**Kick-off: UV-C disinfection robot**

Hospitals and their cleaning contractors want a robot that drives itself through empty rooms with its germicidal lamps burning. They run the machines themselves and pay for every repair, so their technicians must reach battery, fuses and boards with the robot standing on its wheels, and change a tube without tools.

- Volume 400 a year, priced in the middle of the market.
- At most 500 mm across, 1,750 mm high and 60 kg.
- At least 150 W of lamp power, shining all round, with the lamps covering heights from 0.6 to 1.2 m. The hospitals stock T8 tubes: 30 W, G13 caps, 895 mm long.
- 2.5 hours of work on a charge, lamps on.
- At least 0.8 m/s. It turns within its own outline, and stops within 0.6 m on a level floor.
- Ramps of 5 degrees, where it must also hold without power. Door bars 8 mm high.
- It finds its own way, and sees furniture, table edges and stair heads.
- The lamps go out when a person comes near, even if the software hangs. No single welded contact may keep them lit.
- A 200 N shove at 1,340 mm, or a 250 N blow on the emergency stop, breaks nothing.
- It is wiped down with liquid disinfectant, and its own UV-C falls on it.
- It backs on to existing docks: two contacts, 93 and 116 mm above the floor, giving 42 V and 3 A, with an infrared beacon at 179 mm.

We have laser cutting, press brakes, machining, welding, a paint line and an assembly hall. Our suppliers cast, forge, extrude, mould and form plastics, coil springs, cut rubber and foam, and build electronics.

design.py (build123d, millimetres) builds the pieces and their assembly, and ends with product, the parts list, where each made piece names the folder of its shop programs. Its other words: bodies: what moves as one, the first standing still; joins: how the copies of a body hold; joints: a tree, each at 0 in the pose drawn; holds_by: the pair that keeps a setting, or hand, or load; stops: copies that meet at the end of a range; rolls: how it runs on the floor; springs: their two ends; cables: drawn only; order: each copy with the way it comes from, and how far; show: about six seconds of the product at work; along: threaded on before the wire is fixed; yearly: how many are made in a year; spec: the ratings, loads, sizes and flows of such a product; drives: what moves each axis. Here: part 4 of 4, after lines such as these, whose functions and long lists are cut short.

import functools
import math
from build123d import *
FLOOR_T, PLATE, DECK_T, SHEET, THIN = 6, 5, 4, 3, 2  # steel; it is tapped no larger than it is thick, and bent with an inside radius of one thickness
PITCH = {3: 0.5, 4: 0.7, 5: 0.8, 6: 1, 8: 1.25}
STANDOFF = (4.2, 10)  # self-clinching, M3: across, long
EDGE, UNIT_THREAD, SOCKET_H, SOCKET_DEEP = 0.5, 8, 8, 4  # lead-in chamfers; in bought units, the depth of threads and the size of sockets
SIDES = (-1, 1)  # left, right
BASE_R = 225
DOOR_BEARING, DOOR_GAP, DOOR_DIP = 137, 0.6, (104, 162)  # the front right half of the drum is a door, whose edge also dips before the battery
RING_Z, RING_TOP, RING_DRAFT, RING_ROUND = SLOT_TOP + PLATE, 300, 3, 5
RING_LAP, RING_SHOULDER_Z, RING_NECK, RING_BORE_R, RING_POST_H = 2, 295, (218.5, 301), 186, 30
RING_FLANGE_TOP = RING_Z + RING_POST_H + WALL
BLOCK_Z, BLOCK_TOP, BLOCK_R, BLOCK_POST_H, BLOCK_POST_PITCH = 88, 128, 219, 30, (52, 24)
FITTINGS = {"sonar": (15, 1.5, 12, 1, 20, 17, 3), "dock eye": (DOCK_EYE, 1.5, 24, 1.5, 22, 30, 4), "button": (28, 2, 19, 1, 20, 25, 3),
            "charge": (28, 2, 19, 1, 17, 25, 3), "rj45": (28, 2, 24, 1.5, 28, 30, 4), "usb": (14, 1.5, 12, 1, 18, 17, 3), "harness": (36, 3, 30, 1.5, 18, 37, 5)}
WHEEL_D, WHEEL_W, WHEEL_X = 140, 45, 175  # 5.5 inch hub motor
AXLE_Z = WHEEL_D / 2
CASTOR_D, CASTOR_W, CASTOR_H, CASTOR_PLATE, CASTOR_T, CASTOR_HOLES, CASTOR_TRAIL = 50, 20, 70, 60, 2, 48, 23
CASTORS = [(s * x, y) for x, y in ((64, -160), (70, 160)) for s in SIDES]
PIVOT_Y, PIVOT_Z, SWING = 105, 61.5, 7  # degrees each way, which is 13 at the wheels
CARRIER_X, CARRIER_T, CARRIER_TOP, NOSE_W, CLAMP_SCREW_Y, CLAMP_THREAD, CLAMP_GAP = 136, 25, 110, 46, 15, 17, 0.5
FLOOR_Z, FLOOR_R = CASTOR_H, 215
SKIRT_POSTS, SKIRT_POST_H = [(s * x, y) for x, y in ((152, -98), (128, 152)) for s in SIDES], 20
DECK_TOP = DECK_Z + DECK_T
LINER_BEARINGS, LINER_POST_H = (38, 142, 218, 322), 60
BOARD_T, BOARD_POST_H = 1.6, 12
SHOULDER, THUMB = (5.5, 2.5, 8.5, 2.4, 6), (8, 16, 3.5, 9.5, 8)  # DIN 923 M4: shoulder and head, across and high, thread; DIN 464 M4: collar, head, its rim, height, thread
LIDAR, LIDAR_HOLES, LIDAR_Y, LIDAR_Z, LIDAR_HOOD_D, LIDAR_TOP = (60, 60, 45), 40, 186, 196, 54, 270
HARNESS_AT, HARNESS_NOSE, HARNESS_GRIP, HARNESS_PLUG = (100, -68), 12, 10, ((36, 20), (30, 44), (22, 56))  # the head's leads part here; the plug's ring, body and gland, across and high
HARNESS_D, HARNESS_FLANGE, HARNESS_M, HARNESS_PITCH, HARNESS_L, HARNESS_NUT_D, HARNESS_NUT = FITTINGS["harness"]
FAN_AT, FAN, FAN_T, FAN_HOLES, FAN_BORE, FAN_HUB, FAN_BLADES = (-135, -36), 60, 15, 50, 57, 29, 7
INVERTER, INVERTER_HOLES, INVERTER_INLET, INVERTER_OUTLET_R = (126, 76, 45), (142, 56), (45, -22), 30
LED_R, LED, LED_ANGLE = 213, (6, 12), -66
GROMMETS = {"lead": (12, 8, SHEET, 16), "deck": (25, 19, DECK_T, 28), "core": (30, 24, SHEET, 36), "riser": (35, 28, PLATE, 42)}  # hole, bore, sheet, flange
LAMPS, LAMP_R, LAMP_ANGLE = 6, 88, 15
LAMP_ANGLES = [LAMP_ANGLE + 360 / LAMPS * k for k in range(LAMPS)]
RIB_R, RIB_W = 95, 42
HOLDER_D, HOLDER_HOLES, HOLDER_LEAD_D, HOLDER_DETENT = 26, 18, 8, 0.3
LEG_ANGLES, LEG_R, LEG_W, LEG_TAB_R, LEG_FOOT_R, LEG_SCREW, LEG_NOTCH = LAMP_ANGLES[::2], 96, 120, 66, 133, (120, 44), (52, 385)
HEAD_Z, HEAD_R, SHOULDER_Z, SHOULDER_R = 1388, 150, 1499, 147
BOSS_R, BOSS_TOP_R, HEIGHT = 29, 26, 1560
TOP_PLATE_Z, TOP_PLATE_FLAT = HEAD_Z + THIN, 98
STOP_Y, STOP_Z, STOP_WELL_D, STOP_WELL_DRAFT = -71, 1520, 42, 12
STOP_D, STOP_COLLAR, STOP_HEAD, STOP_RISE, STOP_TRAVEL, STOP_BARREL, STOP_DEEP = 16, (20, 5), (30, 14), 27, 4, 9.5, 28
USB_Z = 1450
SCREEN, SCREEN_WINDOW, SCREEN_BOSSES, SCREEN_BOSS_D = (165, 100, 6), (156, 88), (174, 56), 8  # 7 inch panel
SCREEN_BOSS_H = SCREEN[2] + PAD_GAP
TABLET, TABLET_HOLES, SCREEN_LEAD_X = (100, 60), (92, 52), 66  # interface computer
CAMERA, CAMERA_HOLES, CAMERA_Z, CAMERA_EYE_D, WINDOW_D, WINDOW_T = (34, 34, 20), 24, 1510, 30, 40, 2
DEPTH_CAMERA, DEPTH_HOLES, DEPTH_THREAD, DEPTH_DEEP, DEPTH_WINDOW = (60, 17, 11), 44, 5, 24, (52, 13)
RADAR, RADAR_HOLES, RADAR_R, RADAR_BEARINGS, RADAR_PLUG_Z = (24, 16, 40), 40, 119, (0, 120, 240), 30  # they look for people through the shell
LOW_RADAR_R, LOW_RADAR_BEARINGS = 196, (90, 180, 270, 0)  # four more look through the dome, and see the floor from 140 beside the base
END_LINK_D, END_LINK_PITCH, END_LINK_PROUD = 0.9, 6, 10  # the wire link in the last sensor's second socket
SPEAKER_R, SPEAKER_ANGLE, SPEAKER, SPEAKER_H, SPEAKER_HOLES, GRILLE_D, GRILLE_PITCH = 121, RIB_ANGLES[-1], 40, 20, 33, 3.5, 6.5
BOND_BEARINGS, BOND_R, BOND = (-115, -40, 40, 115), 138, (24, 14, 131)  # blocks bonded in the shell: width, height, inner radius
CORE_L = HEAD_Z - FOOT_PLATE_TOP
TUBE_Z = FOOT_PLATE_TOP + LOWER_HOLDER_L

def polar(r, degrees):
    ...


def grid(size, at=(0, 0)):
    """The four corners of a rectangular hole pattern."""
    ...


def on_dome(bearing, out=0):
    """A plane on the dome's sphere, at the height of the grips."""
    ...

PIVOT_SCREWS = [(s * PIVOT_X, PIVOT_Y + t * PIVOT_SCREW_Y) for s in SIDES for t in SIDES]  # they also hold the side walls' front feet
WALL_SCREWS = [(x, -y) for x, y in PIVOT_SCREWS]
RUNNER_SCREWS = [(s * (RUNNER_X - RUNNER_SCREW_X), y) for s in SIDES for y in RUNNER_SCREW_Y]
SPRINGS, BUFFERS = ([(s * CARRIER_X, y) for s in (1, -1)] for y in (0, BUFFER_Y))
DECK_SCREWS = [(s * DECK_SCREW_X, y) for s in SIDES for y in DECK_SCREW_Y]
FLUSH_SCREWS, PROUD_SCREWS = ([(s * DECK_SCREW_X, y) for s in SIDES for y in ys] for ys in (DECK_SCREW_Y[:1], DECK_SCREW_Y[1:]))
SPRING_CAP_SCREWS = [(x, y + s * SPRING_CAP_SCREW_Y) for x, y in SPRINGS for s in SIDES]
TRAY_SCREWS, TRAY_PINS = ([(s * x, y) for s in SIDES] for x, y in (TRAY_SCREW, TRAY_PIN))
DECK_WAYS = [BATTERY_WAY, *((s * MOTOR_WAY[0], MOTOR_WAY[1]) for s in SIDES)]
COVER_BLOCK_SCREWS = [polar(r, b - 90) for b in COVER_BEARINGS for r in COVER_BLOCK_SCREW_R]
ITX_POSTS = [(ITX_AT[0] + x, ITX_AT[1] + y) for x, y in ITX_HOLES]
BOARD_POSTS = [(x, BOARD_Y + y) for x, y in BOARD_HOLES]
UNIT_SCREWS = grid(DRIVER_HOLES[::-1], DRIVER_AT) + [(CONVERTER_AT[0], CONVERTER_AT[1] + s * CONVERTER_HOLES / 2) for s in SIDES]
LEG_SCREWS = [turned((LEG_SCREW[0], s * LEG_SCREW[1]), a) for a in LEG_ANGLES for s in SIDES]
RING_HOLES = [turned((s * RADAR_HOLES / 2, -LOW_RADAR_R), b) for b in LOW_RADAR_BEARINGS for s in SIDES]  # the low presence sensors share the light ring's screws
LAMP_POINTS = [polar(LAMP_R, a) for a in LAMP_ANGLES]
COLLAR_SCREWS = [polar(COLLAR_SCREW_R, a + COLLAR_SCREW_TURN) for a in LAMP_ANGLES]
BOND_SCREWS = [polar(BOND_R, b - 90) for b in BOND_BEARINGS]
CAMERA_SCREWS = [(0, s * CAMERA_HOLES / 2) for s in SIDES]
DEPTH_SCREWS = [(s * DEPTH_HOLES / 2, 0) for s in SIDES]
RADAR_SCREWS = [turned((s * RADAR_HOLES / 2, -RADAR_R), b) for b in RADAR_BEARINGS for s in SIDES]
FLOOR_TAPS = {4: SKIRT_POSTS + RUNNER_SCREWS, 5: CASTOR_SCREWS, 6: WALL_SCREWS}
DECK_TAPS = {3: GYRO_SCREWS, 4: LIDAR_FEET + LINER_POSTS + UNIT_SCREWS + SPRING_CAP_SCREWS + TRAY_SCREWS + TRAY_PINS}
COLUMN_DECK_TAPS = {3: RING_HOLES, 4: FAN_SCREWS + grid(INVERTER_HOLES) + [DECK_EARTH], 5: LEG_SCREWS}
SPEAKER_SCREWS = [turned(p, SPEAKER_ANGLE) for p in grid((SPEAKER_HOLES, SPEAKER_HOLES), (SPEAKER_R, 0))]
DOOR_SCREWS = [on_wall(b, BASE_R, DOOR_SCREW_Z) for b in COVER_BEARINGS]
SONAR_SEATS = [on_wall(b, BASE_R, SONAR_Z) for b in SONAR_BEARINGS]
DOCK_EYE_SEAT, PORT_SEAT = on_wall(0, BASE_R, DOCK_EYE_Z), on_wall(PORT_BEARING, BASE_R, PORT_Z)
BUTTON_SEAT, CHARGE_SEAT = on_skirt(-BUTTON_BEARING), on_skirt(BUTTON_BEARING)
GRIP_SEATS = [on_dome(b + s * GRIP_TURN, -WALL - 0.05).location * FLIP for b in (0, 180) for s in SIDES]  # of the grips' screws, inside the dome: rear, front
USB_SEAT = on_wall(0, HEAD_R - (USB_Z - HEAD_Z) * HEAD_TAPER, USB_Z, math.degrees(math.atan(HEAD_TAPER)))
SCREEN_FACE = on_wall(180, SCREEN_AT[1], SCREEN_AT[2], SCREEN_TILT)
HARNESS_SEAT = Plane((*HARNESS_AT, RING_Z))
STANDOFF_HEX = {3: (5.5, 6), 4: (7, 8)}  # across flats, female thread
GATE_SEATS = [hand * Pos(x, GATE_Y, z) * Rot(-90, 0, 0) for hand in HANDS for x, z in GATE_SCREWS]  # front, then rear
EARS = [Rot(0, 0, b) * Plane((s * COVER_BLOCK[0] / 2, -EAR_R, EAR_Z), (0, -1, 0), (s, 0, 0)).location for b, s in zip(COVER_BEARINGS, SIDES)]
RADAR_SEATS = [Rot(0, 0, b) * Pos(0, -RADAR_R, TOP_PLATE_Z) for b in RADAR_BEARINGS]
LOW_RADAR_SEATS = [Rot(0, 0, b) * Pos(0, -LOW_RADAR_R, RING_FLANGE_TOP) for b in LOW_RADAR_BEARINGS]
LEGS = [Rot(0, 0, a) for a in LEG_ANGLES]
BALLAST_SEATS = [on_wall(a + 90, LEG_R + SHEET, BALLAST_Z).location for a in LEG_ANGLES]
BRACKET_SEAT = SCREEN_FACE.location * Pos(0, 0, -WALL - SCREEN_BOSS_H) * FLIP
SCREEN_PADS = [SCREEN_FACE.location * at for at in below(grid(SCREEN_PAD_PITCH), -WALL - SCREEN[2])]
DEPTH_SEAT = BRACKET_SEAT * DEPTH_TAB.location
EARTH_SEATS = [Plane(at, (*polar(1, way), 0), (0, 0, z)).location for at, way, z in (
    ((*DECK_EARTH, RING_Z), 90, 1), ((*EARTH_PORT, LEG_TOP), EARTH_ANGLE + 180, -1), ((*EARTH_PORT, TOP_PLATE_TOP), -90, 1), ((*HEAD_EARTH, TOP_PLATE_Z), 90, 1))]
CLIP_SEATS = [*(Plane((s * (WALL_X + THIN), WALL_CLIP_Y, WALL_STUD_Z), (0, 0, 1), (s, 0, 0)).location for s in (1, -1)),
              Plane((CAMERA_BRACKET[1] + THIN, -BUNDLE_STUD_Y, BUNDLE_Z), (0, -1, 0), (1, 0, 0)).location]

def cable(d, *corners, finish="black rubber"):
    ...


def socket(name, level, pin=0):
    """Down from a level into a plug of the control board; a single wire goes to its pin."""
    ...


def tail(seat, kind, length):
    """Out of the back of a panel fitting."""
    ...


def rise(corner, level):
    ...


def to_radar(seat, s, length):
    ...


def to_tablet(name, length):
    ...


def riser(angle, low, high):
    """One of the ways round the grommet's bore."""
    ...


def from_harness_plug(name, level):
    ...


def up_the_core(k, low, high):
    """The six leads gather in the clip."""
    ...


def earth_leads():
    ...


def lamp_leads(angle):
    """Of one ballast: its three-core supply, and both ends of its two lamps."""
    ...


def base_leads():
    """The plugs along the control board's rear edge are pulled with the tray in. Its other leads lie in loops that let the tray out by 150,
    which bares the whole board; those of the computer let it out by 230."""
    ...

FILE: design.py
def deck_leads():
    """Through the riser, to what stands on the column deck."""
    led, level = RING_Z + LED[1] / 2, RING_FLANGE_TOP + RADAR_PLUG_Z
    return [
        cable(6, *socket("inverter", 244)[::-1], (-55, -155, 244), (-55, -108, 244), *riser(180, 244, 346), (36, -90, 346), rise(INVERTER_INLET, 346),
              rise(INVERTER_INLET, RING_Z + INVERTER[2] - SOCKET_DEEP), finish="red rubber"),
        cable(2.5, *socket("ring", 261)[::-1], (-60, -95, 261), (40, -140, 261), *riser(270, 261, 296), *[(*polar(LED_R - by, LED_ANGLE + 2), led) for by in (30, LED[0])]),
        cable(2.5, *socket("fan", 250)[::-1], (-75, -120, 250), (90, -156, 250), *riser(0, 250, 302), (75, -152, 302), (20, -168, 302), (-100, -135, 296), (FAN_AT[0], -95, 290),
              (FAN_AT[0], FAN_AT[1] - FAN / 2, 290)),
        cable(4, *socket("presence", 254)[::-1], (-20, -55, 254), *riser(90, 254, level), (140, -100, level), *to_radar(LOW_RADAR_SEATS[0], -1, 22)),
        *[cable(4, *to_radar(seat, 1, 22)[::-1], (*polar(LOW_RADAR_R - 30, b - 45), level), *to_radar(after, -1, 22)) for b, seat, after in zip(LOW_RADAR_BEARINGS, LOW_RADAR_SEATS, LOW_RADAR_SEATS[1:])],
    ]


def end_link(seat):
    """Joins the last presence contact to the return core of the lead."""
    left, right = (to_radar(seat * Pos(s * END_LINK_PITCH / 2, 0), 1, END_LINK_PROUD) for s in SIDES)
    return cable(END_LINK_D, *left[::-1], *right, finish="yellow plastic")


def column_leads():
    speaker = polar(SPEAKER_R, SPEAKER_ANGLE)
    flex = [(BRACKET_SEAT * Pos(SCREEN_LEAD_X, 0, z)).position for z in (SCREEN[2] - SCREEN_BOSS_H, STANDOFF[1] + BOARD_T + SOCKET_H + 6)]
    depth = [(DEPTH_SEAT * Pos(-DEPTH_CAMERA[0] / 2 - by, 0, DEPTH_CAMERA[2] / 2)).position for by in (28, -SOCKET_DEEP)]
    return [
        cable(4, *from_harness_plug("ceiling camera", 370), (50, -15, 370), *up_the_core(1, 370, 1458), (15, 14, 1458), (42, 0, 1458), *[(x, 0, CAMERA_Z + CAMERA[2] / 2) for x in (42, CAMERA[0] / 2 - SOCKET_DEEP)]),
        cable(4, *to_radar(LOW_RADAR_SEATS[-1], 1, 22)[::-1], (65, -135, 364), (20, -50, 364), *up_the_core(4, 364, 1454), (-20, -60, 1454), *to_radar(RADAR_SEATS[0], -1, 25)),
        *[cable(4, *to_radar(seat, 1, 22)[::-1], *to_radar(after, -1, 22)) for seat, after in zip(RADAR_SEATS, RADAR_SEATS[1:])], end_link(RADAR_SEATS[-1]),
        # the shell's leads lie in loops, long enough to lift it off and to hold it beside the head
        cable(4, *from_harness_plug("stop", 382), (50, -20, 382), *up_the_core(0, 382, 1466), (80, -30, 1466), (70, -105, 1466), (-75, -105, 1466), (-75, -60, 1466),
              (0, STOP_Y + 6.5, 1466), (0, STOP_Y + 6.5, STOP_Z - STOP_DEEP), finish="yellow plastic"),
        cable(4, *from_harness_plug("12 V", 358), (50, -22, 358), *up_the_core(3, 358, 1484), (-20, -42, 1484), (-110, -42, 1484), (-110, 45, 1484), *to_tablet("12 V", 55)),
        cable(4, *from_harness_plug("network", 387), (50, -20, 387), *up_the_core(5, 387, 1476), (25, -45, 1476), (115, -45, 1476), (100, 65, 1476), *to_tablet("network", 45), finish="blue plastic"),
        cable(4, *from_harness_plug("depth camera", 352), (50, -14, 352), *up_the_core(2, 352, 1490), (-5, 45, 1490), (70, 30, 1490), (70, -85, 1490), (115, -55, 1455), (110, 40, 1450), (60, 105, 1425), *depth),
        cable(2.5, *to_tablet("speaker", 30)[::-1], (-90, 70, 1445), (-90, 35, 1445), (60, 35, 1445), rise(speaker, 1440), rise(speaker, TOP_PLATE_Z + SPEAKER_H)),
        cable(3, *to_tablet("usb", 30)[::-1], (30, -90, USB_Z), *tail(USB_SEAT, "usb", 20)[::-1]),
        cable(0.5, *flex, *to_tablet("screen", 6), finish="orange plastic"),
        *[lead for angle in LEG_ANGLES for lead in lamp_leads(angle)], *earth_leads(),
    ]


# ================================================================ the product
def each(name, last, first=1):
    return [f"{name}-{k}" for k in range(first, last + 1)]


def pair(name, k):
    return each(name, 2 * k, 2 * k - 1)


def thread(male, d, start, end, pitch=None):
    return {"male": male, "d": d, "pitch": pitch or PITCH[d], "from": list(start), "to": list(end)}


def tapped_holes(points, d, start, end):
    return [thread(False, d, (*p, start), (*p, end)) for p in points]


def made(name, material, finish, **more):
    return {name: {"folder": name.lower().replace(" ", "_"), "material": material, "finish": finish, **more}}


def bought(title, parts, **more):
    """A bought unit: each of its parts is (name, material, finish, grams) or the same with its threads."""
    return {name: {"bought": title, "material": material, "finish": finish, "grams": grams, **({"threads": rest[0]} if rest else {}), **more} for name, material, finish, grams, *rest in parts}


def standard(title, *names):
    return {name: {"bought": title} for name in names}


def bought_standoff(name, m, length, grams, stud=6):
    flats, depth = STANDOFF_HEX[m]
    threads = [thread(True, m, (0, 0, -1.5 * PITCH[m]), (0, 0, -stud)), thread(False, m, (0, 0, length), (0, 0, length - depth))]
    return bought(f"male-female hexagon standoff M{m} x {length} + {stud}, {flats} across flats, brass", [(name, "brass", "brass", grams, threads)])


def bought_grommet(name, kind):
    hole, bore, sheet, _ = GROMMETS[kind]
    return bought(f"rubber grommet for a {hole} mm hole, {hole} x {bore}, {sheet} mm panel", [(name, "rubber", "black rubber", round(hole / 8, 1))], flexible=True)


def bought_fitting(name, kind, title, material, finish, grams, *parts):
    _, _, d, pitch, length, _, nut = FITTINGS[kind]
    return bought(title, [(name, material, finish, grams, [thread(True, d, (0, 0, -0.5), (0, 0, -length), pitch)]),
                          (f"{name} nut", "brass", "nickel", round(d / 5), [thread(False, d, (0, 0, 0), (0, 0, -nut), pitch)]), *parts])


def put(*copies, way=(0, 0, 1), travel=60, **more):
    return {"put": [c for some in copies for c in ([some] if isinstance(some, str) else some)], "from": [round(v, 4) for v in way], "travel": travel, **more}


def group(name, steps, way=(0, 0, 1), travel=60):
    return [{"group": name, "steps": steps}, put(f"@{name}", way=way, travel=travel)]


def facing(at):
    return Plane(at).z_dir


def fit(name, k, seat, *cores):
    """A fitting goes in from outside, and its nut from inside."""
    return [put(f"{name}-{k}", *cores, way=seat.z_dir, travel=40), put(f"{name} nut-{k}", way=-seat.z_dir, travel=35)]


STEEL, SHEET_STEEL, ALLOY, BAR_ALLOY = "mild steel S235", "steel DC01", "aluminium 5052-H32", "aluminium 6061-T6"
BELOW, FRONT, REAR, RIGHT, LEFT = (0, 0, -1), (0, 1, 0), (0, -1, 0), (1, 0, 0), (-1, 0, 0)
DARK, WHITE = "dark grey paint", "white paint"
HUB_FIXED, HUB_TURNING = ("Motor shaft", "Motor stator", "Motor encoder", "Motor brake"), ("Motor rotor", "Motor brake disc", "Motor inner cover", "Motor outer cover", "Tyre")
SIDE_NAMES = {1: "right", 2: "left"}
CASTOR_NAMES = dict(enumerate(["rear left", "rear right", "front left", "front right"], 1))


def hub_fixed(k):
    return [f"{name}-{k}" for name in HUB_FIXED] + pair("Motor winding", k) + pair("Bearing inner ring", k)


def hub_turning(k):
    return [f"{name}-{k}" for name in HUB_TURNING] + pair("Bearing outer ring", k)


def castor_steps(first, last):
    screws = (4 * last, 4 * first - 3)
    return [*[put(f"Castor plate-{k}", f"Castor fork-{k}", f"Castor wheel-{k}", way=BELOW) for k in range(first, last + 1)],
            put(each("Castor washer", *screws), way=BELOW, travel=80), put(each("Castor screw", *screws), way=BELOW, travel=80)]


def clamp_steps(k):
    return [put(f"Shaft clamp-{k}", way=BELOW, travel=80), put(pair("Clamp screw", k), way=BELOW, travel=80)]


def flange_nuts(k):
    return [f"Flange nut-{n}" for n, at in enumerate(GATE_SEATS, 1) if (at.position.X > 0) == (k == 1)]


def wall_steps(k, inward):
    nuts = flange_nuts(k)
    return [put(f"Side wall-{k}"), put(each("Wall nut", 12 - 4 * k, 9 - 4 * k), way=BELOW, travel=110), put(nuts[:2], way=REAR, travel=20), put(nuts[2:], way=FRONT, travel=20),
            put(f"Stud-{k}", way=inward)]


def outward(bearing):
    return *polar(1, bearing - 90), 0


def earth_steps(k, fastener):
    return [put(copy, way=facing(EARTH_SEATS[k - 1])) for copy in (f"Earth washer-{k}", f"Earth lug-{k}", fastener)]


def lamp_step(k):
    """Each tube goes in sideways, and is turned a quarter."""
    turn = {"at": [*LAMP_POINTS[k - 1], TUBE_Z], "axis": [0, 0, 1], "angle": 90}
    return put(f"UV-C lamp-{k}", pair("Lamp cap", k), way=(*polar(1, LAMP_ANGLES[k - 1]), 0), travel=160, turn=turn)


product = {
    "name": "UV-C disinfection robot",
    "yearly": 400,
    "pieces": {
        **made("Floor plate", STEEL, DARK, threads=[t for m, points in FLOOR_TAPS.items() for t in tapped_holes(points, m, 0, FLOOR_T)]),
        **made("Side wall", SHEET_STEEL, DARK),
        **made("Battery runner", "aluminium 6063-T6", "aluminium"),
        **made("Battery gate", SHEET_STEEL, DARK),
        **made("Foam pad", "foam", "dark grey plastic"),
        **made("Wheel carrier", BAR_ALLOY, "aluminium"),
        **made("Shaft clamp", STEEL, "zinc steel"),
        **made("Pivot shaft", "stainless steel 303", "stainless steel"),
        **made("Pivot block", BAR_ALLOY, "aluminium"),
        **made("Spring spigot", "free-cutting steel 11SMnPb30", "zinc steel"),
        **made("Spring cap", STEEL, "zinc steel"),
        **made("Bump stop", "free-cutting steel 11SMnPb30", "blackened steel"),
        **made("Wheel spring", "spring steel", "zinc steel"),
        **made("Buffer", "rubber", "black rubber"),
        **made("Electronics deck", STEEL, DARK, threads=[t for m, points in DECK_TAPS.items() for t in tapped_holes(points, m, 0, DECK_T)]),
        **made("Post", "free-cutting steel 11SMnPb30", "blackened steel"),
        **made("Electronics tray", ALLOY, "aluminium"),
        **made("Lidar bracket", SHEET_STEEL, DARK),
        **made("Control board", "FR4", "green plastic"),
        **made("Drum", SHEET_STEEL, WHITE),
        **made("Door", SHEET_STEEL, WHITE),
        **made("Drum lug", SHEET_STEEL, WHITE),
        **made("Drum ear", SHEET_STEEL, WHITE),
        **made("Cover block", BAR_ALLOY, "aluminium"),
        **made("Contact block", "acetal (POM)", "black plastic"),
        **made("Charging contact", "phosphor bronze", "nickel"),
        **made("Slot liner", "ABS", "black plastic"),
        **made("Skirt", "ABS", "grey plastic"),
        **made("Column deck", STEEL, "black paint", threads=[t for m, points in COLUMN_DECK_TAPS.items() for t in tapped_holes(points, m, 0, PLATE)]),
        **made("Pedestal leg", STEEL, DARK),
        **made("Light ring", "PC", "#d8ecff plastic"),
        **made("Well gasket", "foam", "dark grey plastic"),
        **made("Dome", "ABS", WHITE),
        **made("Dome grip", BAR_ALLOY, DARK),
        **made("Collar", "ABS", "#c4c7cc paint"),
        **made("Collar foot", "ABS", "white plastic"),
        **made("Lower lamp plate", BAR_ALLOY, "aluminium"),
        **made("Column core", "aluminium 6063-T6", "aluminium"),
        **made("Reflector", "aluminium 1050-H14", "aluminium"),
        **made("Upper lamp plate", STEEL, DARK),
        **made("Head floor", ALLOY, WHITE),
        **made("Camera bracket", SHEET_STEEL, DARK),
        **made("Head shell", "ABS", WHITE),
        **made("Camera window", "acrylic", "black plastic"),
        **made("Bond block", "ABS", "white plastic"),
        **made("Screen housing", "ABS", WHITE),
        **made("Screen pad", "foam", "dark grey plastic"),
        **made("Screen bracket", ALLOY, "aluminium"),
        **bought("hub servo motor 5.5 inch, 36 V 150 W, 4.5 N m, with power-off brake 2.5 N m 24 V 4 W, Hall sensors, 4096-line encoder and sealed 6002 bearings", [
            ("Motor shaft", "steel", "steel", 100), ("Motor stator", "steel", "blackened steel", 690), ("Motor winding", "copper", "copper", 95),
            ("Motor encoder", "FR4", "green plastic", 10), ("Bearing inner ring", "steel", "steel", 11), ("Bearing outer ring", "steel", "steel", 19),
            ("Motor rotor", "steel", "steel", 520), ("Motor inner cover", "aluminium", "aluminium", 140), ("Motor outer cover", "aluminium", "aluminium", 140),
            ("Motor brake", "steel", "blackened steel", 170), ("Motor brake disc", "steel", "steel", 60), ("Tyre", "rubber", "black rubber", 260)]),
        **bought("swivel castor, top plate 60 x 60, 50 x 20 rubber, 40 kg", [
            ("Castor plate", "zinc steel", "zinc steel", 86), ("Castor fork", "zinc steel", "zinc steel", 93), ("Castor wheel", "rubber", "grey", 33)]),
        **bought("flanged composite bush 15 x 17 x 12, flange 23", [("Pivot bush", "mild steel strip with sintered bronze and PTFE lining", "tin-plated steel", 5.9)]),
        **bought("lithium-ion battery 37 V 28 Ah in a hard case, with protection board, thermistor and XT60 socket", [("Battery", "ABS", "blue plastic", 7200)]),
        **bought("cable plug XT60 with sheath, 30 A", [("Battery plug", "pa6", "yellow plastic", 5)]),
        **bought("two-channel servo driver 24 to 48 V, 2 x 15 A peak, RS-485, with quick-stop input and two 24 V brake outputs", [("Servo driver", "aluminium", "black paint", 450)]),
        **bought("DC-DC converter 36 V to 12 V 5 A, 93% efficient", [("Converter", "aluminium", "aluminium", 250)]),
        **bought("enclosed inverter 36 V to 230 V 300 VA, isolated, with fuse, thermal cut-out and earth terminals", [("Inverter", "aluminium", "aluminium", 700)]),
        **bought("enclosed electronic ballast 230 V for two T8 tubes of 30 W", [("Ballast", "steel", WHITE, 250)]),
        **bought("fanless mini-ITX computer 12 V 15 W, with 32 GB drive and wireless card", [
            ("Navigation computer", "FR4", "green plastic", 380), ("Computer heat sink", "aluminium", "black paint", 170)]),
        **bought("interface computer 12 V 4 W, with audio amplifier", [("Interface computer", "FR4", "green plastic", 60)]),
        **bought("touch screen 7 inch, 1024 x 600, 2 W", [("Touch screen", "glass", "black plastic", 190)]),
        **bought("lidar 905 nm, 270 degrees, 20 m, 12 V 3 W", [("Lidar", "PC", "black plastic", 250, tapped_holes(grid((LIDAR_HOLES, LIDAR_HOLES)), 3, 0, UNIT_THREAD))]),
        **bought("infrared USB camera 5 V 1 W", [("Ceiling camera", "aluminium", "black paint", 60, tapped_holes(CAMERA_SCREWS, 3, 0, UNIT_THREAD))]),
        **bought("USB depth camera 5 V 2 W, 87 x 58 degrees, 0.2 to 4 m", [("Depth camera", "aluminium", "black paint", 25, tapped_holes(DEPTH_SCREWS, 3, 0, DEPTH_THREAD))]),
        **bought("inertial sensor 5 V, six axes", [("Inertial sensor", "aluminium", "black paint", 30)]),
        **bought("24 GHz radar presence sensor for moving platforms, 130 degrees, 8 m, 12 V 0.5 W, with relay contact", [("Presence sensor", "ABS", "black plastic", 18)]),
        **bought("speaker 40 x 40, 4 ohm 3 W", [("Speaker", "steel", "black paint", 35)]),
        **bought("axial fan 60 x 60 x 15 with brushless motor, 12 V 1.5 W, 28 m3/h", [("Fan frame", "PBT", "black plastic", 24.4), ("Fan rotor", "PBT", "black plastic", 16.8)]),
        **bought("side-bending PVC-jacketed LED strip 12 V 6 W, 6 x 12, 1.3 m", [("LED strip", "PVC", "white plastic", 110)]),
        **bought("germicidal UV-C lamp T8 30 W, G13, 895 mm", [("UV-C lamp", "glass", "#eef3ff plastic", 116), ("Lamp cap", "aluminium", "aluminium", 12)]),
        **bought("G13 twist-lock lamp holder with spring contacts, 40 high", [("Lower lamp holder", "PBT", "dark grey plastic", 26, tapped_holes([(0, s * HOLDER_HOLES / 2) for s in SIDES], 3, 0, UNIT_THREAD))]),
        **bought("G13 twist-lock lamp holder with spring contacts, 24 high", [("Upper lamp holder", "PBT", "dark grey plastic", 17, tapped_holes([(0, s * HOLDER_HOLES / 2) for s in SIDES], 3, 0, UNIT_THREAD))]),
        **bought("latching emergency stop switch M16, 30 mm mushroom, twist release, 2 NC, 3 A", [
            ("Emergency stop body", "pa6", "black plastic", 5, [thread(True, STOP_D, (0, 0, -STOP_BARREL), (0, 0, -0.5), 1)]), ("Emergency stop head", "pa6", "red plastic", 6),
            ("Emergency stop nut", "pa6", "grey plastic", 1.5, [thread(False, STOP_D, (0, 0, 0), (0, 0, -4), 1)]), ("Emergency stop contacts", "pa6", "grey plastic", 5)]),
        **bought_fitting("Ultrasonic sensor", "sonar", "ultrasonic sensor M12, 5 V", "PBT", "black plastic", 6),
        **bought_fitting("Dock sensor", "dock eye", "infrared docking receiver M24, 5 V", "PC", "black plastic", 20),
        **bought_fitting("Network socket", "rj45", "RJ45 panel socket M24", "pa6", "black plastic", 15),
        **bought_fitting("USB socket", "usb", "micro-USB panel socket M12", "pa6", "black plastic", 4),
        **bought_fitting("Power switch", "button", "momentary push switch 19 mm, 48 V 3 A", "stainless steel", "stainless steel", 24, ("Power switch button", "PC", "dark grey plastic", 2)),
        **bought_fitting("Charging socket", "charge", "DC panel socket 5.5 x 2.5 in a 19 mm flange, 48 V 5 A, with a break contact on its sleeve", "brass", "nickel", 22, ("Charging socket core", "pa6", "black plastic", 2)),
        **bought("round panel socket M30, 24 poles, 5 A, keyed and shielded, IP67", [
            ("Harness socket", "pa6", "black plastic", 30, [thread(True, HARNESS_M, (0, 0, a), (0, 0, b), HARNESS_PITCH) for a, b in ((-EDGE, -HARNESS_L), (HARNESS_FLANGE + 1, HARNESS_FLANGE + HARNESS_NOSE))]),
            ("Harness socket nut", "pa6", "black plastic", 3, [thread(False, HARNESS_M, (0, 0, 0), (0, 0, -HARNESS_NUT), HARNESS_PITCH)])]),
        **bought("round cable plug M30, 24 poles, 5 A, keyed and shielded, IP67", [("Harness plug", "pa6", "black plastic", 45, [thread(False, HARNESS_M, (0, 0, 0), (0, 0, HARNESS_GRIP), HARNESS_PITCH)])]),
        **bought("flowable silicone sealant, neutral cure, UV-proof, 10 ml", [("Well seal", "silicone", "grey rubber", 10)]),
        **bought("knurled thumb screw M4 x 8, with collar, head 16 x 9.5", [("Tray thumb screw", "stainless steel 303", "stainless steel", 8.4, [thread(True, 4, (0, 0, 0), (0, 0, -THUMB[4]))])]),
        **bought("slotted shoulder screw DIN 923 M4 x 2.5", [("Tray shoulder screw", "steel", "zinc steel", 2, [thread(True, 4, (0, 0, 0), (0, 0, -SHOULDER[4]))])]),
        **bought_standoff("Ring standoff", 3, RING_POST_H, 6.7), **bought_standoff("Skirt standoff", 4, SKIRT_POST_H, 7.2), **bought_standoff("Liner standoff", 4, LINER_POST_H, 21.4),

        **bought_standoff("Block standoff", 4, BLOCK_POST_H, 10.8, 8),
        **bought("self-clinching standoff M3 x 12, wide body 5.4, through thread, steel", [("Computer standoff", "zinc steel", "zinc steel", 1.6, tapped_holes([(0, 0)], 3, BOARD_POST_H, 0))]),
        **bought_grommet("Deck grommet", "deck"), **bought_grommet("Riser grommet", "riser"),
        **bought_grommet("Lead grommet", "lead"), **bought_grommet("Core grommet", "core"),
        **bought("bare ring terminal DIN 46234 3-1, M3", [("Contact lug", "copper", "tin", 0.5)]),
        **bought("bare ring terminal DIN 46234 4-2.5, M4", [("Earth lug", "copper", "tin", 0.7)]),
        **bought("serrated lock washer DIN 6798 A, M4", [("Earth washer", "spring steel", "zinc steel", 0.15)]),
        **bought("nylon P-clip 5 mm, 10 wide, M4, black", [("Motor lead clip", "pa6", "black plastic", 0.6)], flexible=True),
        **bought("nylon P-clip 12 mm, 10 wide, M4, black", [("Head lead clip", "pa6", "black plastic", 1)], flexible=True),
        **standard("ISO4762 M3x6", "Bracket screw", "Ballast screw"), **standard("ISO4762 M3x8", "Lidar screw", "Camera screw"), **standard("ISO4762 M3x10", "Holder screw"),
        **standard("ISO4762 M4x6", "Lidar foot screw", "Deck earth screw"), **standard("ISO4762 M4x8", "Unit screw", "Inverter screw"),
        **standard("ISO4762 M4x12", "Column earth screw", "Spigot screw", "Cover block screw"), **standard("ISO4762 M4x20", "Fan screw", "Lower earth screw"), **standard("ISO10642 M4x8", "Runner screw"),
        **standard("ISO4762 M5x8", "Castor screw", "Deck screw", "Leg screw", "Gate screw"), **standard("ISO4762 M5x25", "Drum screw"), **standard("ISO7089 M5", "Castor washer"),
        **standard("ISO4762 M6x8", "Foot screw"), **standard("ISO4762 M6x16", "Bump stop screw"), **standard("ISO4762 M6x20", "Core screw", "Pivot screw"), **standard("ISO4762 M6x25", "Clamp screw"),
        **standard("ISO4762 M8x16", "Post screw"), **standard("ISO7089 M8", "Post washer"), **standard("ISO7380 M3x8", "Contact screw", "Lug screw"), **standard("ISO7380 M3x10", "Ring screw"),
        **standard("ISO4762 M3x18", "Lower holder screw"), **standard("ISO4762 M6x30", "Lower core screw"), **standard("ISO10642 M5x10", "Flush deck screw"),
        **standard("ISO4017 M4x40", "Spring cap screw"), **standard("ISO7380 M3x12", "Collar screw"), **standard("ISO7089 M3", "Collar washer"),
        **standard("ISO7380 M3x6", "Board screw", "Sensor screw", "Depth camera screw", "Screen screw", "Interface screw"),
        **standard("ISO7380 M4x8", "Skirt screw", "Liner screw", "Shell screw", "Door screw", "Block screw", "Dome grip screw"),
        **standard("STUD M3x10", "Speaker stud", "Presence sensor stud"), **standard("STUD M4x10", "Stud"),
        **standard("ISO10511 M3", "Speaker nut", "Presence sensor nut", "Lug nut"), **standard("ISO10511 M4", "Clip nut", "Earth nut"),
        **standard("CLINCH M5", "Wall nut", "Flange nut", "Ear nut"), **standard("STANDOFF M3x10", "Interface standoff"), **standard("STANDOFF M3x12", "Board standoff"),
        **standard("INSERT M3x5", "Housing insert"), **standard("INSERT M4x6", "Shell insert"),
    },
    "bodies": {
        "chassis": ["Floor plate-1"],
        "axle": ["Pivot shaft-1", *each("Wheel carrier", 2), *each("Shaft clamp", 4), *each("Clamp screw", 8), *each("Spring spigot", 2), *each("Spigot screw", 2), *hub_fixed(1), *hub_fixed(2)],
        **{f"{side} wheel": hub_turning(k) for k, side in SIDE_NAMES.items()},
        **{f"{name} fork": [f"Castor fork-{k}"] for k, name in CASTOR_NAMES.items()},
        **{f"{name} castor": [f"Castor wheel-{k}"] for k, name in CASTOR_NAMES.items()},
        "stop button": ["Emergency stop head-1"],
        "fan": ["Fan rotor-1"],
    },
    "joins": [
        *[[pad, f"Battery gate-{k}", "glue"] for k in (1, 2) for pad in pair("Foam pad", k)],
        ["Battery plug-1", "Battery-1", "press"],  # the friction of its contacts holds it
        ["Well gasket-1", "Lower lamp plate-1", "glue"],
        *[["Well seal-1", piece, "glue"] for piece in ["Lower lamp plate-1", "Column core-1", *each("Lower lamp holder", LAMPS)]],  # the sealant sticks as it cures
        *[[foot, "Collar-1", "glue"] for foot in each("Collar foot", len(COLLAR_SCREWS))],
        *[[standoff, "Electronics tray-1", "press"] for standoff in each("Computer standoff", len(ITX_POSTS)) + each("Board standoff", len(BOARD_POSTS))],
        *[[pad, "Touch screen-1", "glue"] for pad in each("Screen pad", len(SCREEN_PADS))],
        *[[stud, sheet, "press"] for stud, sheet in zip(each("Stud", 4), ("Side wall-1", "Side wall-2", "Camera bracket-1", "Head floor-1"))],
        *[[stud, "Head floor-1", "press"] for stud in each("Speaker stud", len(SPEAKER_SCREWS)) + each("Presence sensor stud", len(RADAR_SCREWS))],
        *[[f"Wall nut-{k + 1}", f"Side wall-{1 if x > 0 else 2}", "press"] for k, (x, _) in enumerate(DECK_SCREWS)],
        *[[nut, f"Side wall-{k}", "press"] for k in SIDE_NAMES for nut in flange_nuts(k)],
        *[[f"Pivot bush-{k}", f"Pivot block-{k}", "press"] for k in SIDE_NAMES],
        *[[buffer, seat, "glue"] for buffer, seat in zip(each("Buffer", 4), ["Floor plate-1"] * 2 + each("Bump stop", 2))],
        *[[piece, "Door-1", "weld"] for piece in pair("Drum lug", 1)],
        *[[piece, "Drum-1", "weld"] for piece in pair("Drum lug", 2) + each("Drum ear", 2)],
        *[[nut, ear, "press"] for nut, ear in zip(each("Ear nut", 2), each("Drum ear", 2))],
        ["LED strip-1", "Column deck-1", "glue"],
        ["Charging socket core-1", "Charging socket-1", "press"],  # as it is bought
        ["Computer heat sink-1", "Navigation computer-1", "glue"],
        *[[f"Lamp cap-{2 * k - 1 + end}", f"{holder} lamp holder-{k}", "snap"] for k in range(1, LAMPS + 1) for end, holder in enumerate(("Lower", "Upper"))],
        *[[piece, "Head shell-1", "glue"] for piece in ["Camera window-1", "Screen housing-1", *each("Bond block", len(BOND_BEARINGS))]],
        *[[insert, block, "press"] for insert, block in zip(each("Shell insert", 4), each("Bond block", 4))],
        *[[insert, "Screen housing-1", "press"] for insert in each("Housing insert", 4)],
        *[[standoff, "Screen bracket-1", "press"] for standoff in each("Interface standoff", 4)],
    ],
    "joints": [
        {"name": "suspension", "type": "hinge", "on": "chassis", "moves": "axle", "at": [0, PIVOT_Y, PIVOT_Z], "axis": [-1, 0, 0], "range": [-SWING, SWING], "holds_by": "load"},
        *[{"name": f"{side} wheel", "type": "hinge", "on": "axle", "moves": f"{side} wheel", "at": [s * WHEEL_X, 0, AXLE_Z], "axis": [-1, 0, 0]} for side, s in zip(SIDE_NAMES.values(), (1, -1))],
        *[joint for name, (x, y) in zip(CASTOR_NAMES.values(), CASTORS) for joint in (
            {"name": f"{name} swivel", "type": "hinge", "on": "chassis", "moves": f"{name} fork", "at": [x, y, FLOOR_Z], "axis": [0, 0, 1]},
            {"name": f"{name} castor", "type": "hinge", "on": f"{name} fork", "moves": f"{name} castor", "at": [x, y - CASTOR_TRAIL, CASTOR_D / 2], "axis": [-1, 0, 0]})],
        {"name": "emergency stop", "type": "slide", "on": "chassis", "moves": "stop button", "at": [0, STOP_Y, STOP_Z + STOP_RISE], "axis": [0, 0, -1], "range": [0, STOP_TRAVEL],
         "holds_by": ["Emergency stop head-1", "Emergency stop body-1"]},
        {"name": "fan", "type": "hinge", "on": "chassis", "moves": "fan", "at": [*FAN_AT, RING_Z], "axis": [0, 0, 1]},
    ],
    "stops": [{"joint": "suspension", "at": -SWING, "between": ["Wheel carrier-1", "Buffer-1"]}, {"joint": "suspension", "at": SWING, "between": ["Wheel carrier-1", "Buffer-3"]}],
    "springs": [{"copy": f"Wheel spring-{k}", "from": ["chassis", [*p, DECK_TOP]], "to": ["axle", [*p, CARRIER_TOP]]} for k, p in enumerate(SPRINGS, 1)],
    "drives": [*[{"joint": f"{side} wheel", "by": [f"Motor stator-{k}", f"Motor rotor-{k}"], "rated": 4.5, "peak": 13, "speed": 816, "brake": True} for k, side in SIDE_NAMES.items()],
               {"joint": "fan", "by": ["Fan frame-1", "Fan rotor-1"], "rated": 0.002, "peak": 0.004, "speed": 24000, "brake": False}],
    "rolls": {"along": [0, 1, 0], "wheels": [*[[f"{side} wheel", f"Tyre-{k}"] for k, side in SIDE_NAMES.items()], *[[f"{name} castor", f"Castor wheel-{k}"] for k, name in CASTOR_NAMES.items()]]},
    # Rails
    #   37 V, 8 A in use, 23 A peak: battery, XT60 lead of 2.5 mm2, 25 A fuse on the control board. Each branch has its own fuse, and a plug that fits no other.
    #   42 V, 3 A charge: contacts and socket each have their own diode, so neither is live unless it is fed; one 5 A fuse.
    #   37 V drives, 15 A peak: 15 A fuse, relay K1, 1.5 mm2 lead to the servo driver, which gives each motor 4 A rated, 12 A peak.
    #   37 V lamps, 6 A: 10 A fuse, relays K4 and K2 in series, 1 mm2 lead to the inverter, which gives 230 V, 0.9 A to the three ballasts.
    #   Earth of the 230 V side: from the inverter to each ballast, to the column deck and to the column, and from its top to the head floor.
    #   24 V, 0.4 A: the servo driver's two brake outputs, which die with K1.
    #   12 V, 5 A: converter, fed through a 3 A fuse, relay K3 and a 0.5 mm2 lead; it supplies both computers and the lidar.
    #   12 V, 1.3 A and 5 V, 0.2 A: the board's own regulators; relay coils, LED strip, fan, presence sensors, controller and small sensors.
    #     The power switch starts them and the controller keeps them on; held for 3 s, it makes the controller shut all down in turn.
    # Loads and inputs
    #   Each hub motor, with its brake, Hall sensors and encoder: one channel of the servo driver, by the 5 mm cable through its shaft.
    #     The brakes close at rest, and whenever the driver has no power. A key on the screen frees them, to wheel the robot by the grips on its dome; dead, it slips them at 85 N.
    #   Servo driver: RS-485 and quick-stop line from the control board; it starts at 0.5 m/s2 and stops at 1, so that no castor lifts and no wheel skids.
    #   Control board: RS-232 lead from the navigation computer.
    #   Emergency stop, by the yellow lead: each NC contact feeds the coil of one lamp relay. The first also frees the driver's quick-stop input;
    #     the second also feeds the coil of K1, which a capacitor holds until the wheels stand, and so cuts the drives and closes the brakes.
    #   Charging socket, by a three-core lead: its break contact lies in the return of K1's coil, so the drives have no power while a plug is in it.
    #     The controller reads that contact, and the charger's voltage.
    #   Presence sensors: their seven contacts, closed while they have power and see nobody, lie in series in the joint return of the coils of K4 and K2.
    #     Each coil reaches it through its own diode, so that neither feeds the other. While this loop is open, a transistor on the control board
    #     also takes away the driver's quick-stop signal, unless the key on the screen has freed the brakes;
    #     the lead goes round the four under the dome, and from the last of them up to the three in the head.
    #     Its four cores are 12 V, 0 V, the contacts and their return; a link in the last sensor's second socket closes the loop.
    #     The controller reads both stop contacts, that loop, and the rail behind each of K1, K4 and K2. It tries each relay alone before it lights the lamps,
    #     and lights them again only on a new command.
    #   Ultrasonic, dock and inertial sensors, fan and LED strip: each its own plug on the control board.
    #   Lidar, both cameras, network socket and interface computer: ports of the navigation computer. Screen, speaker and USB socket: the interface computer.
    #     The computer drives ahead only over floor that the depth camera has seen to be whole and free, and backs only on to its dock.
    #     It turns the robot round to take door bars forwards.
    #   Stop button, both cameras, and the interface computer's supply and network go through the harness plug on the column deck.
    #   Lamps: a two-core lead from the ballast to each holder.
    # A lead ends in its socket; but for the battery's and the harness plug, its plug is not drawn, nor are the ties along the harness
    "cables": base_leads() + deck_leads() + column_leads(),
    "order": [  # the base is built on a stand, until its rear castors are on
        put("Floor plate-1"),
        *castor_steps(3, 4),
        put(each("Skirt standoff", len(SKIRT_POSTS)), way=BELOW, travel=90),
        put(each("Battery runner", 2), each("Buffer", 2)), put(each("Runner screw", len(RUNNER_SCREWS))),
        *group("right wall", wall_steps(1, LEFT), travel=120), *group("left wall", wall_steps(2, RIGHT), travel=120),
        put(each("Foot screw", len(WALL_SCREWS)), travel=120),
        # the shaft lines its two blocks up before their screws are tightened
        *[step for k, way in ((1, RIGHT), (2, LEFT)) for step in group(f"pivot {k}", [put(f"Pivot block-{k}"), put(f"Pivot bush-{k}", way=way)], BELOW, 80)],
        put("Pivot shaft-1", way=RIGHT, travel=380), put(each("Pivot screw", len(PIVOT_SCREWS)), travel=120),
        *[step for k in SIDE_NAMES for step in (
            *group(f"carrier {k}", [put(f"Wheel carrier-{k}"), put(f"Spring spigot-{k}"), put(f"Spigot screw-{k}")], travel=140), *clamp_steps(k + 2),
            put(hub_fixed(k), hub_turning(k), way=BELOW, travel=150), *clamp_steps(k))],
        *[put(f"{name}-{k}", way=facing(CLIP_SEATS[k - 1])) for k in SIDE_NAMES for name in ("Motor lead clip", "Clip nut")],
        *group("rear gate", [
            put("Contact block-1"), put(each("Charging contact", 2), way=REAR), put(each("Contact screw", 4), way=LEFT), put(each("Contact screw", 8, 5), each("Contact lug", 2), way=RIGHT),
            put(each("Lug screw", 2), way=RIGHT), put(each("Lug nut", 2), way=LEFT, travel=20), put(each("Block standoff", 4), way=FRONT),
            put("Battery gate-2", way=FRONT), put(each("Block screw", 4), pair("Foam pad", 2), way=FRONT)], REAR, 100),
        put(each("Gate screw", 8, 5), way=REAR, travel=80),
        *group("deck", [
            put("Electronics deck-1"), put(each("Deck grommet", len(DECK_WAYS)), each("Post", 3), each("Tray shoulder screw", len(TRAY_PINS))),
            put(each("Post washer", 3), each("Bump stop", 2), each("Cover block", 3), way=BELOW),
            put(each("Post screw", 3), each("Buffer", 4, 3), way=BELOW),
            put(each("Bump stop screw", 2), each("Cover block screw", len(COVER_BLOCK_SCREWS)), travel=110)], travel=80),
        put(each("Deck screw", len(PROUD_SCREWS)), each("Flush deck screw", len(FLUSH_SCREWS)), travel=120),
        put(each("Wheel spring", 2), travel=170),
        *[step for k in SIDE_NAMES for step in group(f"spring cap {k}", [put(f"Spring cap-{k}"), put(f"Spring spigot-{k + 2}", way=BELOW), put(f"Spigot screw-{k + 2}", way=BELOW)], travel=120)],
        put(each("Spring cap screw", len(SPRING_CAP_SCREWS)), travel=140),
        put("Inertial sensor-1", "Servo driver-1", "Converter-1", travel=110),
        put(each("Sensor screw", 2), each("Unit screw", len(UNIT_SCREWS)), travel=110),
        *group("lidar", [put("Lidar bracket-1"), put("Lidar-1"), put(each("Lidar screw", 4), way=BELOW)], travel=110),
        put(each("Lidar foot screw", 2), travel=110),
        *group("skirt", [put("Skirt-1"), *fit("Power switch", 1, BUTTON_SEAT, "Power switch button-1"), *fit("Charging socket", 1, CHARGE_SEAT, "Charging socket core-1")], BELOW, 120),
        put(each("Skirt screw", len(SKIRT_POSTS)), way=BELOW, travel=70),
        *castor_steps(1, 2),
        put(each("Liner standoff", 4), travel=110), put("Slot liner-1"), put(each("Liner screw", 4)),
        *group("column deck", [put("Column deck-1"), put("Riser grommet-1"), put("Inverter-1"), put("Fan frame-1", "Fan rotor-1"), put(each("Inverter screw", 4), each("Fan screw", 4)),
                               *fit("Harness socket", 1, HARNESS_SEAT), *earth_steps(1, "Deck earth screw-1"), put("LED strip-1", each("Ring standoff", len(RING_HOLES)))]),
        put(each("Post washer", 6, 4)), put(each("Post screw", 6, 4)),
        *group("column", [
            put("Column core-1"),
            *group("lower plate", [put("Lower lamp plate-1"), put(each("Lead grommet", LAMPS), "Core grommet-1"), put(each("Lower lamp holder", LAMPS)), put(each("Lower holder screw", 2 * LAMPS), way=BELOW)], BELOW),
            *earth_steps(2, "Lower earth screw-1"), put(each("Pedestal leg", len(LEGS)), way=BELOW), put(each("Lower core screw", LAMPS), way=BELOW, travel=160),
            put("Well seal-1", in_place="poured"), put(each("Reflector", LAMPS), travel=CORE_L + 20)], travel=100),
        put(each("Leg screw", len(LEG_SCREWS)), travel=1150), put("Harness plug-1", travel=20),
        *[put(copies, way=facing(seat), travel=40) for k, seat in enumerate(BALLAST_SEATS, 1) for copies in (f"Ballast-{k}", pair("Ballast screw", k))],
        put("Light ring-1", travel=1150), put(each("Presence sensor", len(RADAR_SEATS + LOW_RADAR_SEATS), len(RADAR_SEATS) + 1)), put(each("Ring screw", len(RING_HOLES)), travel=1150),
        put("Well gasket-1", travel=1000),
        *group("dome", [put("Dome-1"), *[put(f"Dome grip-{k}", way=on_dome(b).z_dir) for k, b in ((1, 0), (2, 180))],
                        *[put(f"Dome grip screw-{k}", way=facing(at), travel=30) for k, at in enumerate(GRIP_SEATS, 1)]], travel=1150),
        *group("collar", [put("Collar-1"), put(each("Collar foot", LAMPS), way=BELOW)], travel=1000),
        put(each("Collar washer", LAMPS), travel=1000), put(each("Collar screw", LAMPS), travel=1000),
        *group("head floor", [put("Head floor-1"), put("Stud-4", each("Speaker stud", 4), each("Presence sensor stud", len(RADAR_SCREWS)), way=BELOW)]),
        *group("upper plate", [put("Upper lamp plate-1"), put(each("Lead grommet", 2 * LAMPS, LAMPS + 1), "Core grommet-2"), put(each("Upper lamp holder", LAMPS), way=BELOW),
                               put(each("Holder screw", 2 * LAMPS))]),
        put(each("Core screw", LAMPS), "Speaker-1"), put(each("Speaker nut", 4)), *earth_steps(3, "Column earth screw-1"), *earth_steps(4, "Earth nut-1"),
        put(each("Presence sensor", len(RADAR_SEATS))), put(each("Presence sensor nut", len(RADAR_SCREWS))),
        *group("camera", [put("Camera bracket-1"), put("Stud-3", way=LEFT), put("Ceiling camera-1"), put(each("Camera screw", 2), way=BELOW, travel=130)]),
        put(each("Bracket screw", 2), travel=180), put("Head lead clip-1", way=RIGHT), put("Clip nut-3", way=RIGHT),
        *group("head", [
            put("Head shell-1"), put("Camera window-1", way=BELOW, travel=190),
            put("Emergency stop body-1", "Emergency stop head-1"), put("Emergency stop nut-1", way=BELOW, travel=150), put("Emergency stop contacts-1", way=BELOW, travel=150),
            *fit("USB socket", 1, USB_SEAT),
            *[step for k in range(1, len(BOND_BEARINGS) + 1) for step in group(f"block {k}", [put(f"Bond block-{k}"), put(f"Shell insert-{k}", way=BELOW)], BELOW)],
            *group("screen", [
                put("Screen housing-1"), put(each("Housing insert", 4), way=facing(BRACKET_SEAT), travel=90), put("Touch screen-1", way=facing(BRACKET_SEAT), travel=90),
                put(each("Screen pad", len(SCREEN_PADS)), way=facing(BRACKET_SEAT), travel=90),
                *group("screen bracket", [put("Screen bracket-1"), put(each("Interface standoff", 4), way=SCREEN_FACE.z_dir),
                                          put("Depth camera-1", way=facing(DEPTH_SEAT)), put(each("Depth camera screw", 2), way=-facing(DEPTH_SEAT), travel=90),
                                          put("Interface computer-1", way=facing(BRACKET_SEAT)), put(each("Interface screw", 4), way=facing(BRACKET_SEAT))], facing(BRACKET_SEAT), 90),
                put(each("Screen screw", 4), way=facing(BRACKET_SEAT), travel=90)], SCREEN_FACE.z_dir, 100)], travel=190),
        put(each("Shell screw", len(BOND_SCREWS)), way=BELOW, travel=30),
        # what follows comes off again sideways, with the robot on its wheels: the door for the battery and its plug, then the drum and the tray for the fuses and the boards
        *group("tray", [
            put("Electronics tray-1"), put(each("Computer standoff", len(ITX_POSTS)), each("Board standoff", len(BOARD_POSTS)), way=BELOW),
            put("Navigation computer-1", "Computer heat sink-1"), put("Control board-1"), put(each("Board screw", len(ITX_POSTS + BOARD_POSTS)))], REAR, 330),
        put(each("Tray thumb screw", len(TRAY_SCREWS)), travel=20),
        *group("drum", [
            put("Drum-1"), put(pair("Drum lug", 2), travel=80),
            *[step for k, at in enumerate(EARS, 1) for step in group(f"ear {k}", [put(f"Drum ear-{k}"), put(f"Ear nut-{k}", way=facing(at))], travel=110)],
            *fit("Ultrasonic sensor", 1, SONAR_SEATS[0]), *fit("Dock sensor", 1, DOCK_EYE_SEAT)], outward(DOOR_BEARING + 180), 260),
        *[put(f"Drum screw-{k}", way=-facing(at), travel=120) for k, at in enumerate(EARS, 1)],
        put("Battery-1", way=FRONT, travel=400),
        *group("front gate", [put("Battery gate-1"), put(pair("Foam pad", 1), way=REAR)], FRONT, 100),
        put(each("Gate screw", 4), "Battery plug-1", way=FRONT, travel=90),
        *group("door", [
            put("Door-1"), put(pair("Drum lug", 1), travel=80), *[step for k in (2, 3) for step in fit("Ultrasonic sensor", k, SONAR_SEATS[k - 1])],
            *fit("Network socket", 1, PORT_SEAT)], outward(DOOR_BEARING), 260),
        *[put(f"Door screw-{k}", way=seat.z_dir, travel=30) for k, seat in enumerate(DOOR_SCREWS, 1)],
        *[lamp_step(k) for k in range(1, LAMPS + 1)],
    ],
    "show": [
        {"light": True, "seconds": 0.5},
        {"move": {"roll": 450, "fan": 1440}, "seconds": 1.5},
        {"move": {"roll": 520, "suspension": SWING, "fan": 1800}, "seconds": 0.4},
        {"move": {"roll": 590, "suspension": 0, "fan": 2160}, "seconds": 0.4},
        {"move": {"roll": 900, "fan": 3240}, "seconds": 1},
        {"move": {"roll": 830, "fan": 3960, **{f"{name} swivel": 180 for name in CASTOR_NAMES.values()}}, "seconds": 0.8},
        {"move": {"roll": 0, "fan": 5760}, "seconds": 2},
    ],
    "spec": {"size": [2 * BASE_R, 2 * BASE_R, HEIGHT], "grams": 50400, "watts": 290, "run_hours": 2.5,
             "volts": 37,  # the battery's; between inverter and lamps there are 230 V
             "loads": [{"on": "Column core-1", "newtons": 200, "way": [0, 1, 0], "at": [0, -RIB_R, HEAD_Z - 50]},  # a shove that would topple it
                       {"on": "Emergency stop body-1", "newtons": 250, "way": [0, 0, -1], "at": [0, STOP_Y, STOP_Z]}]},
}
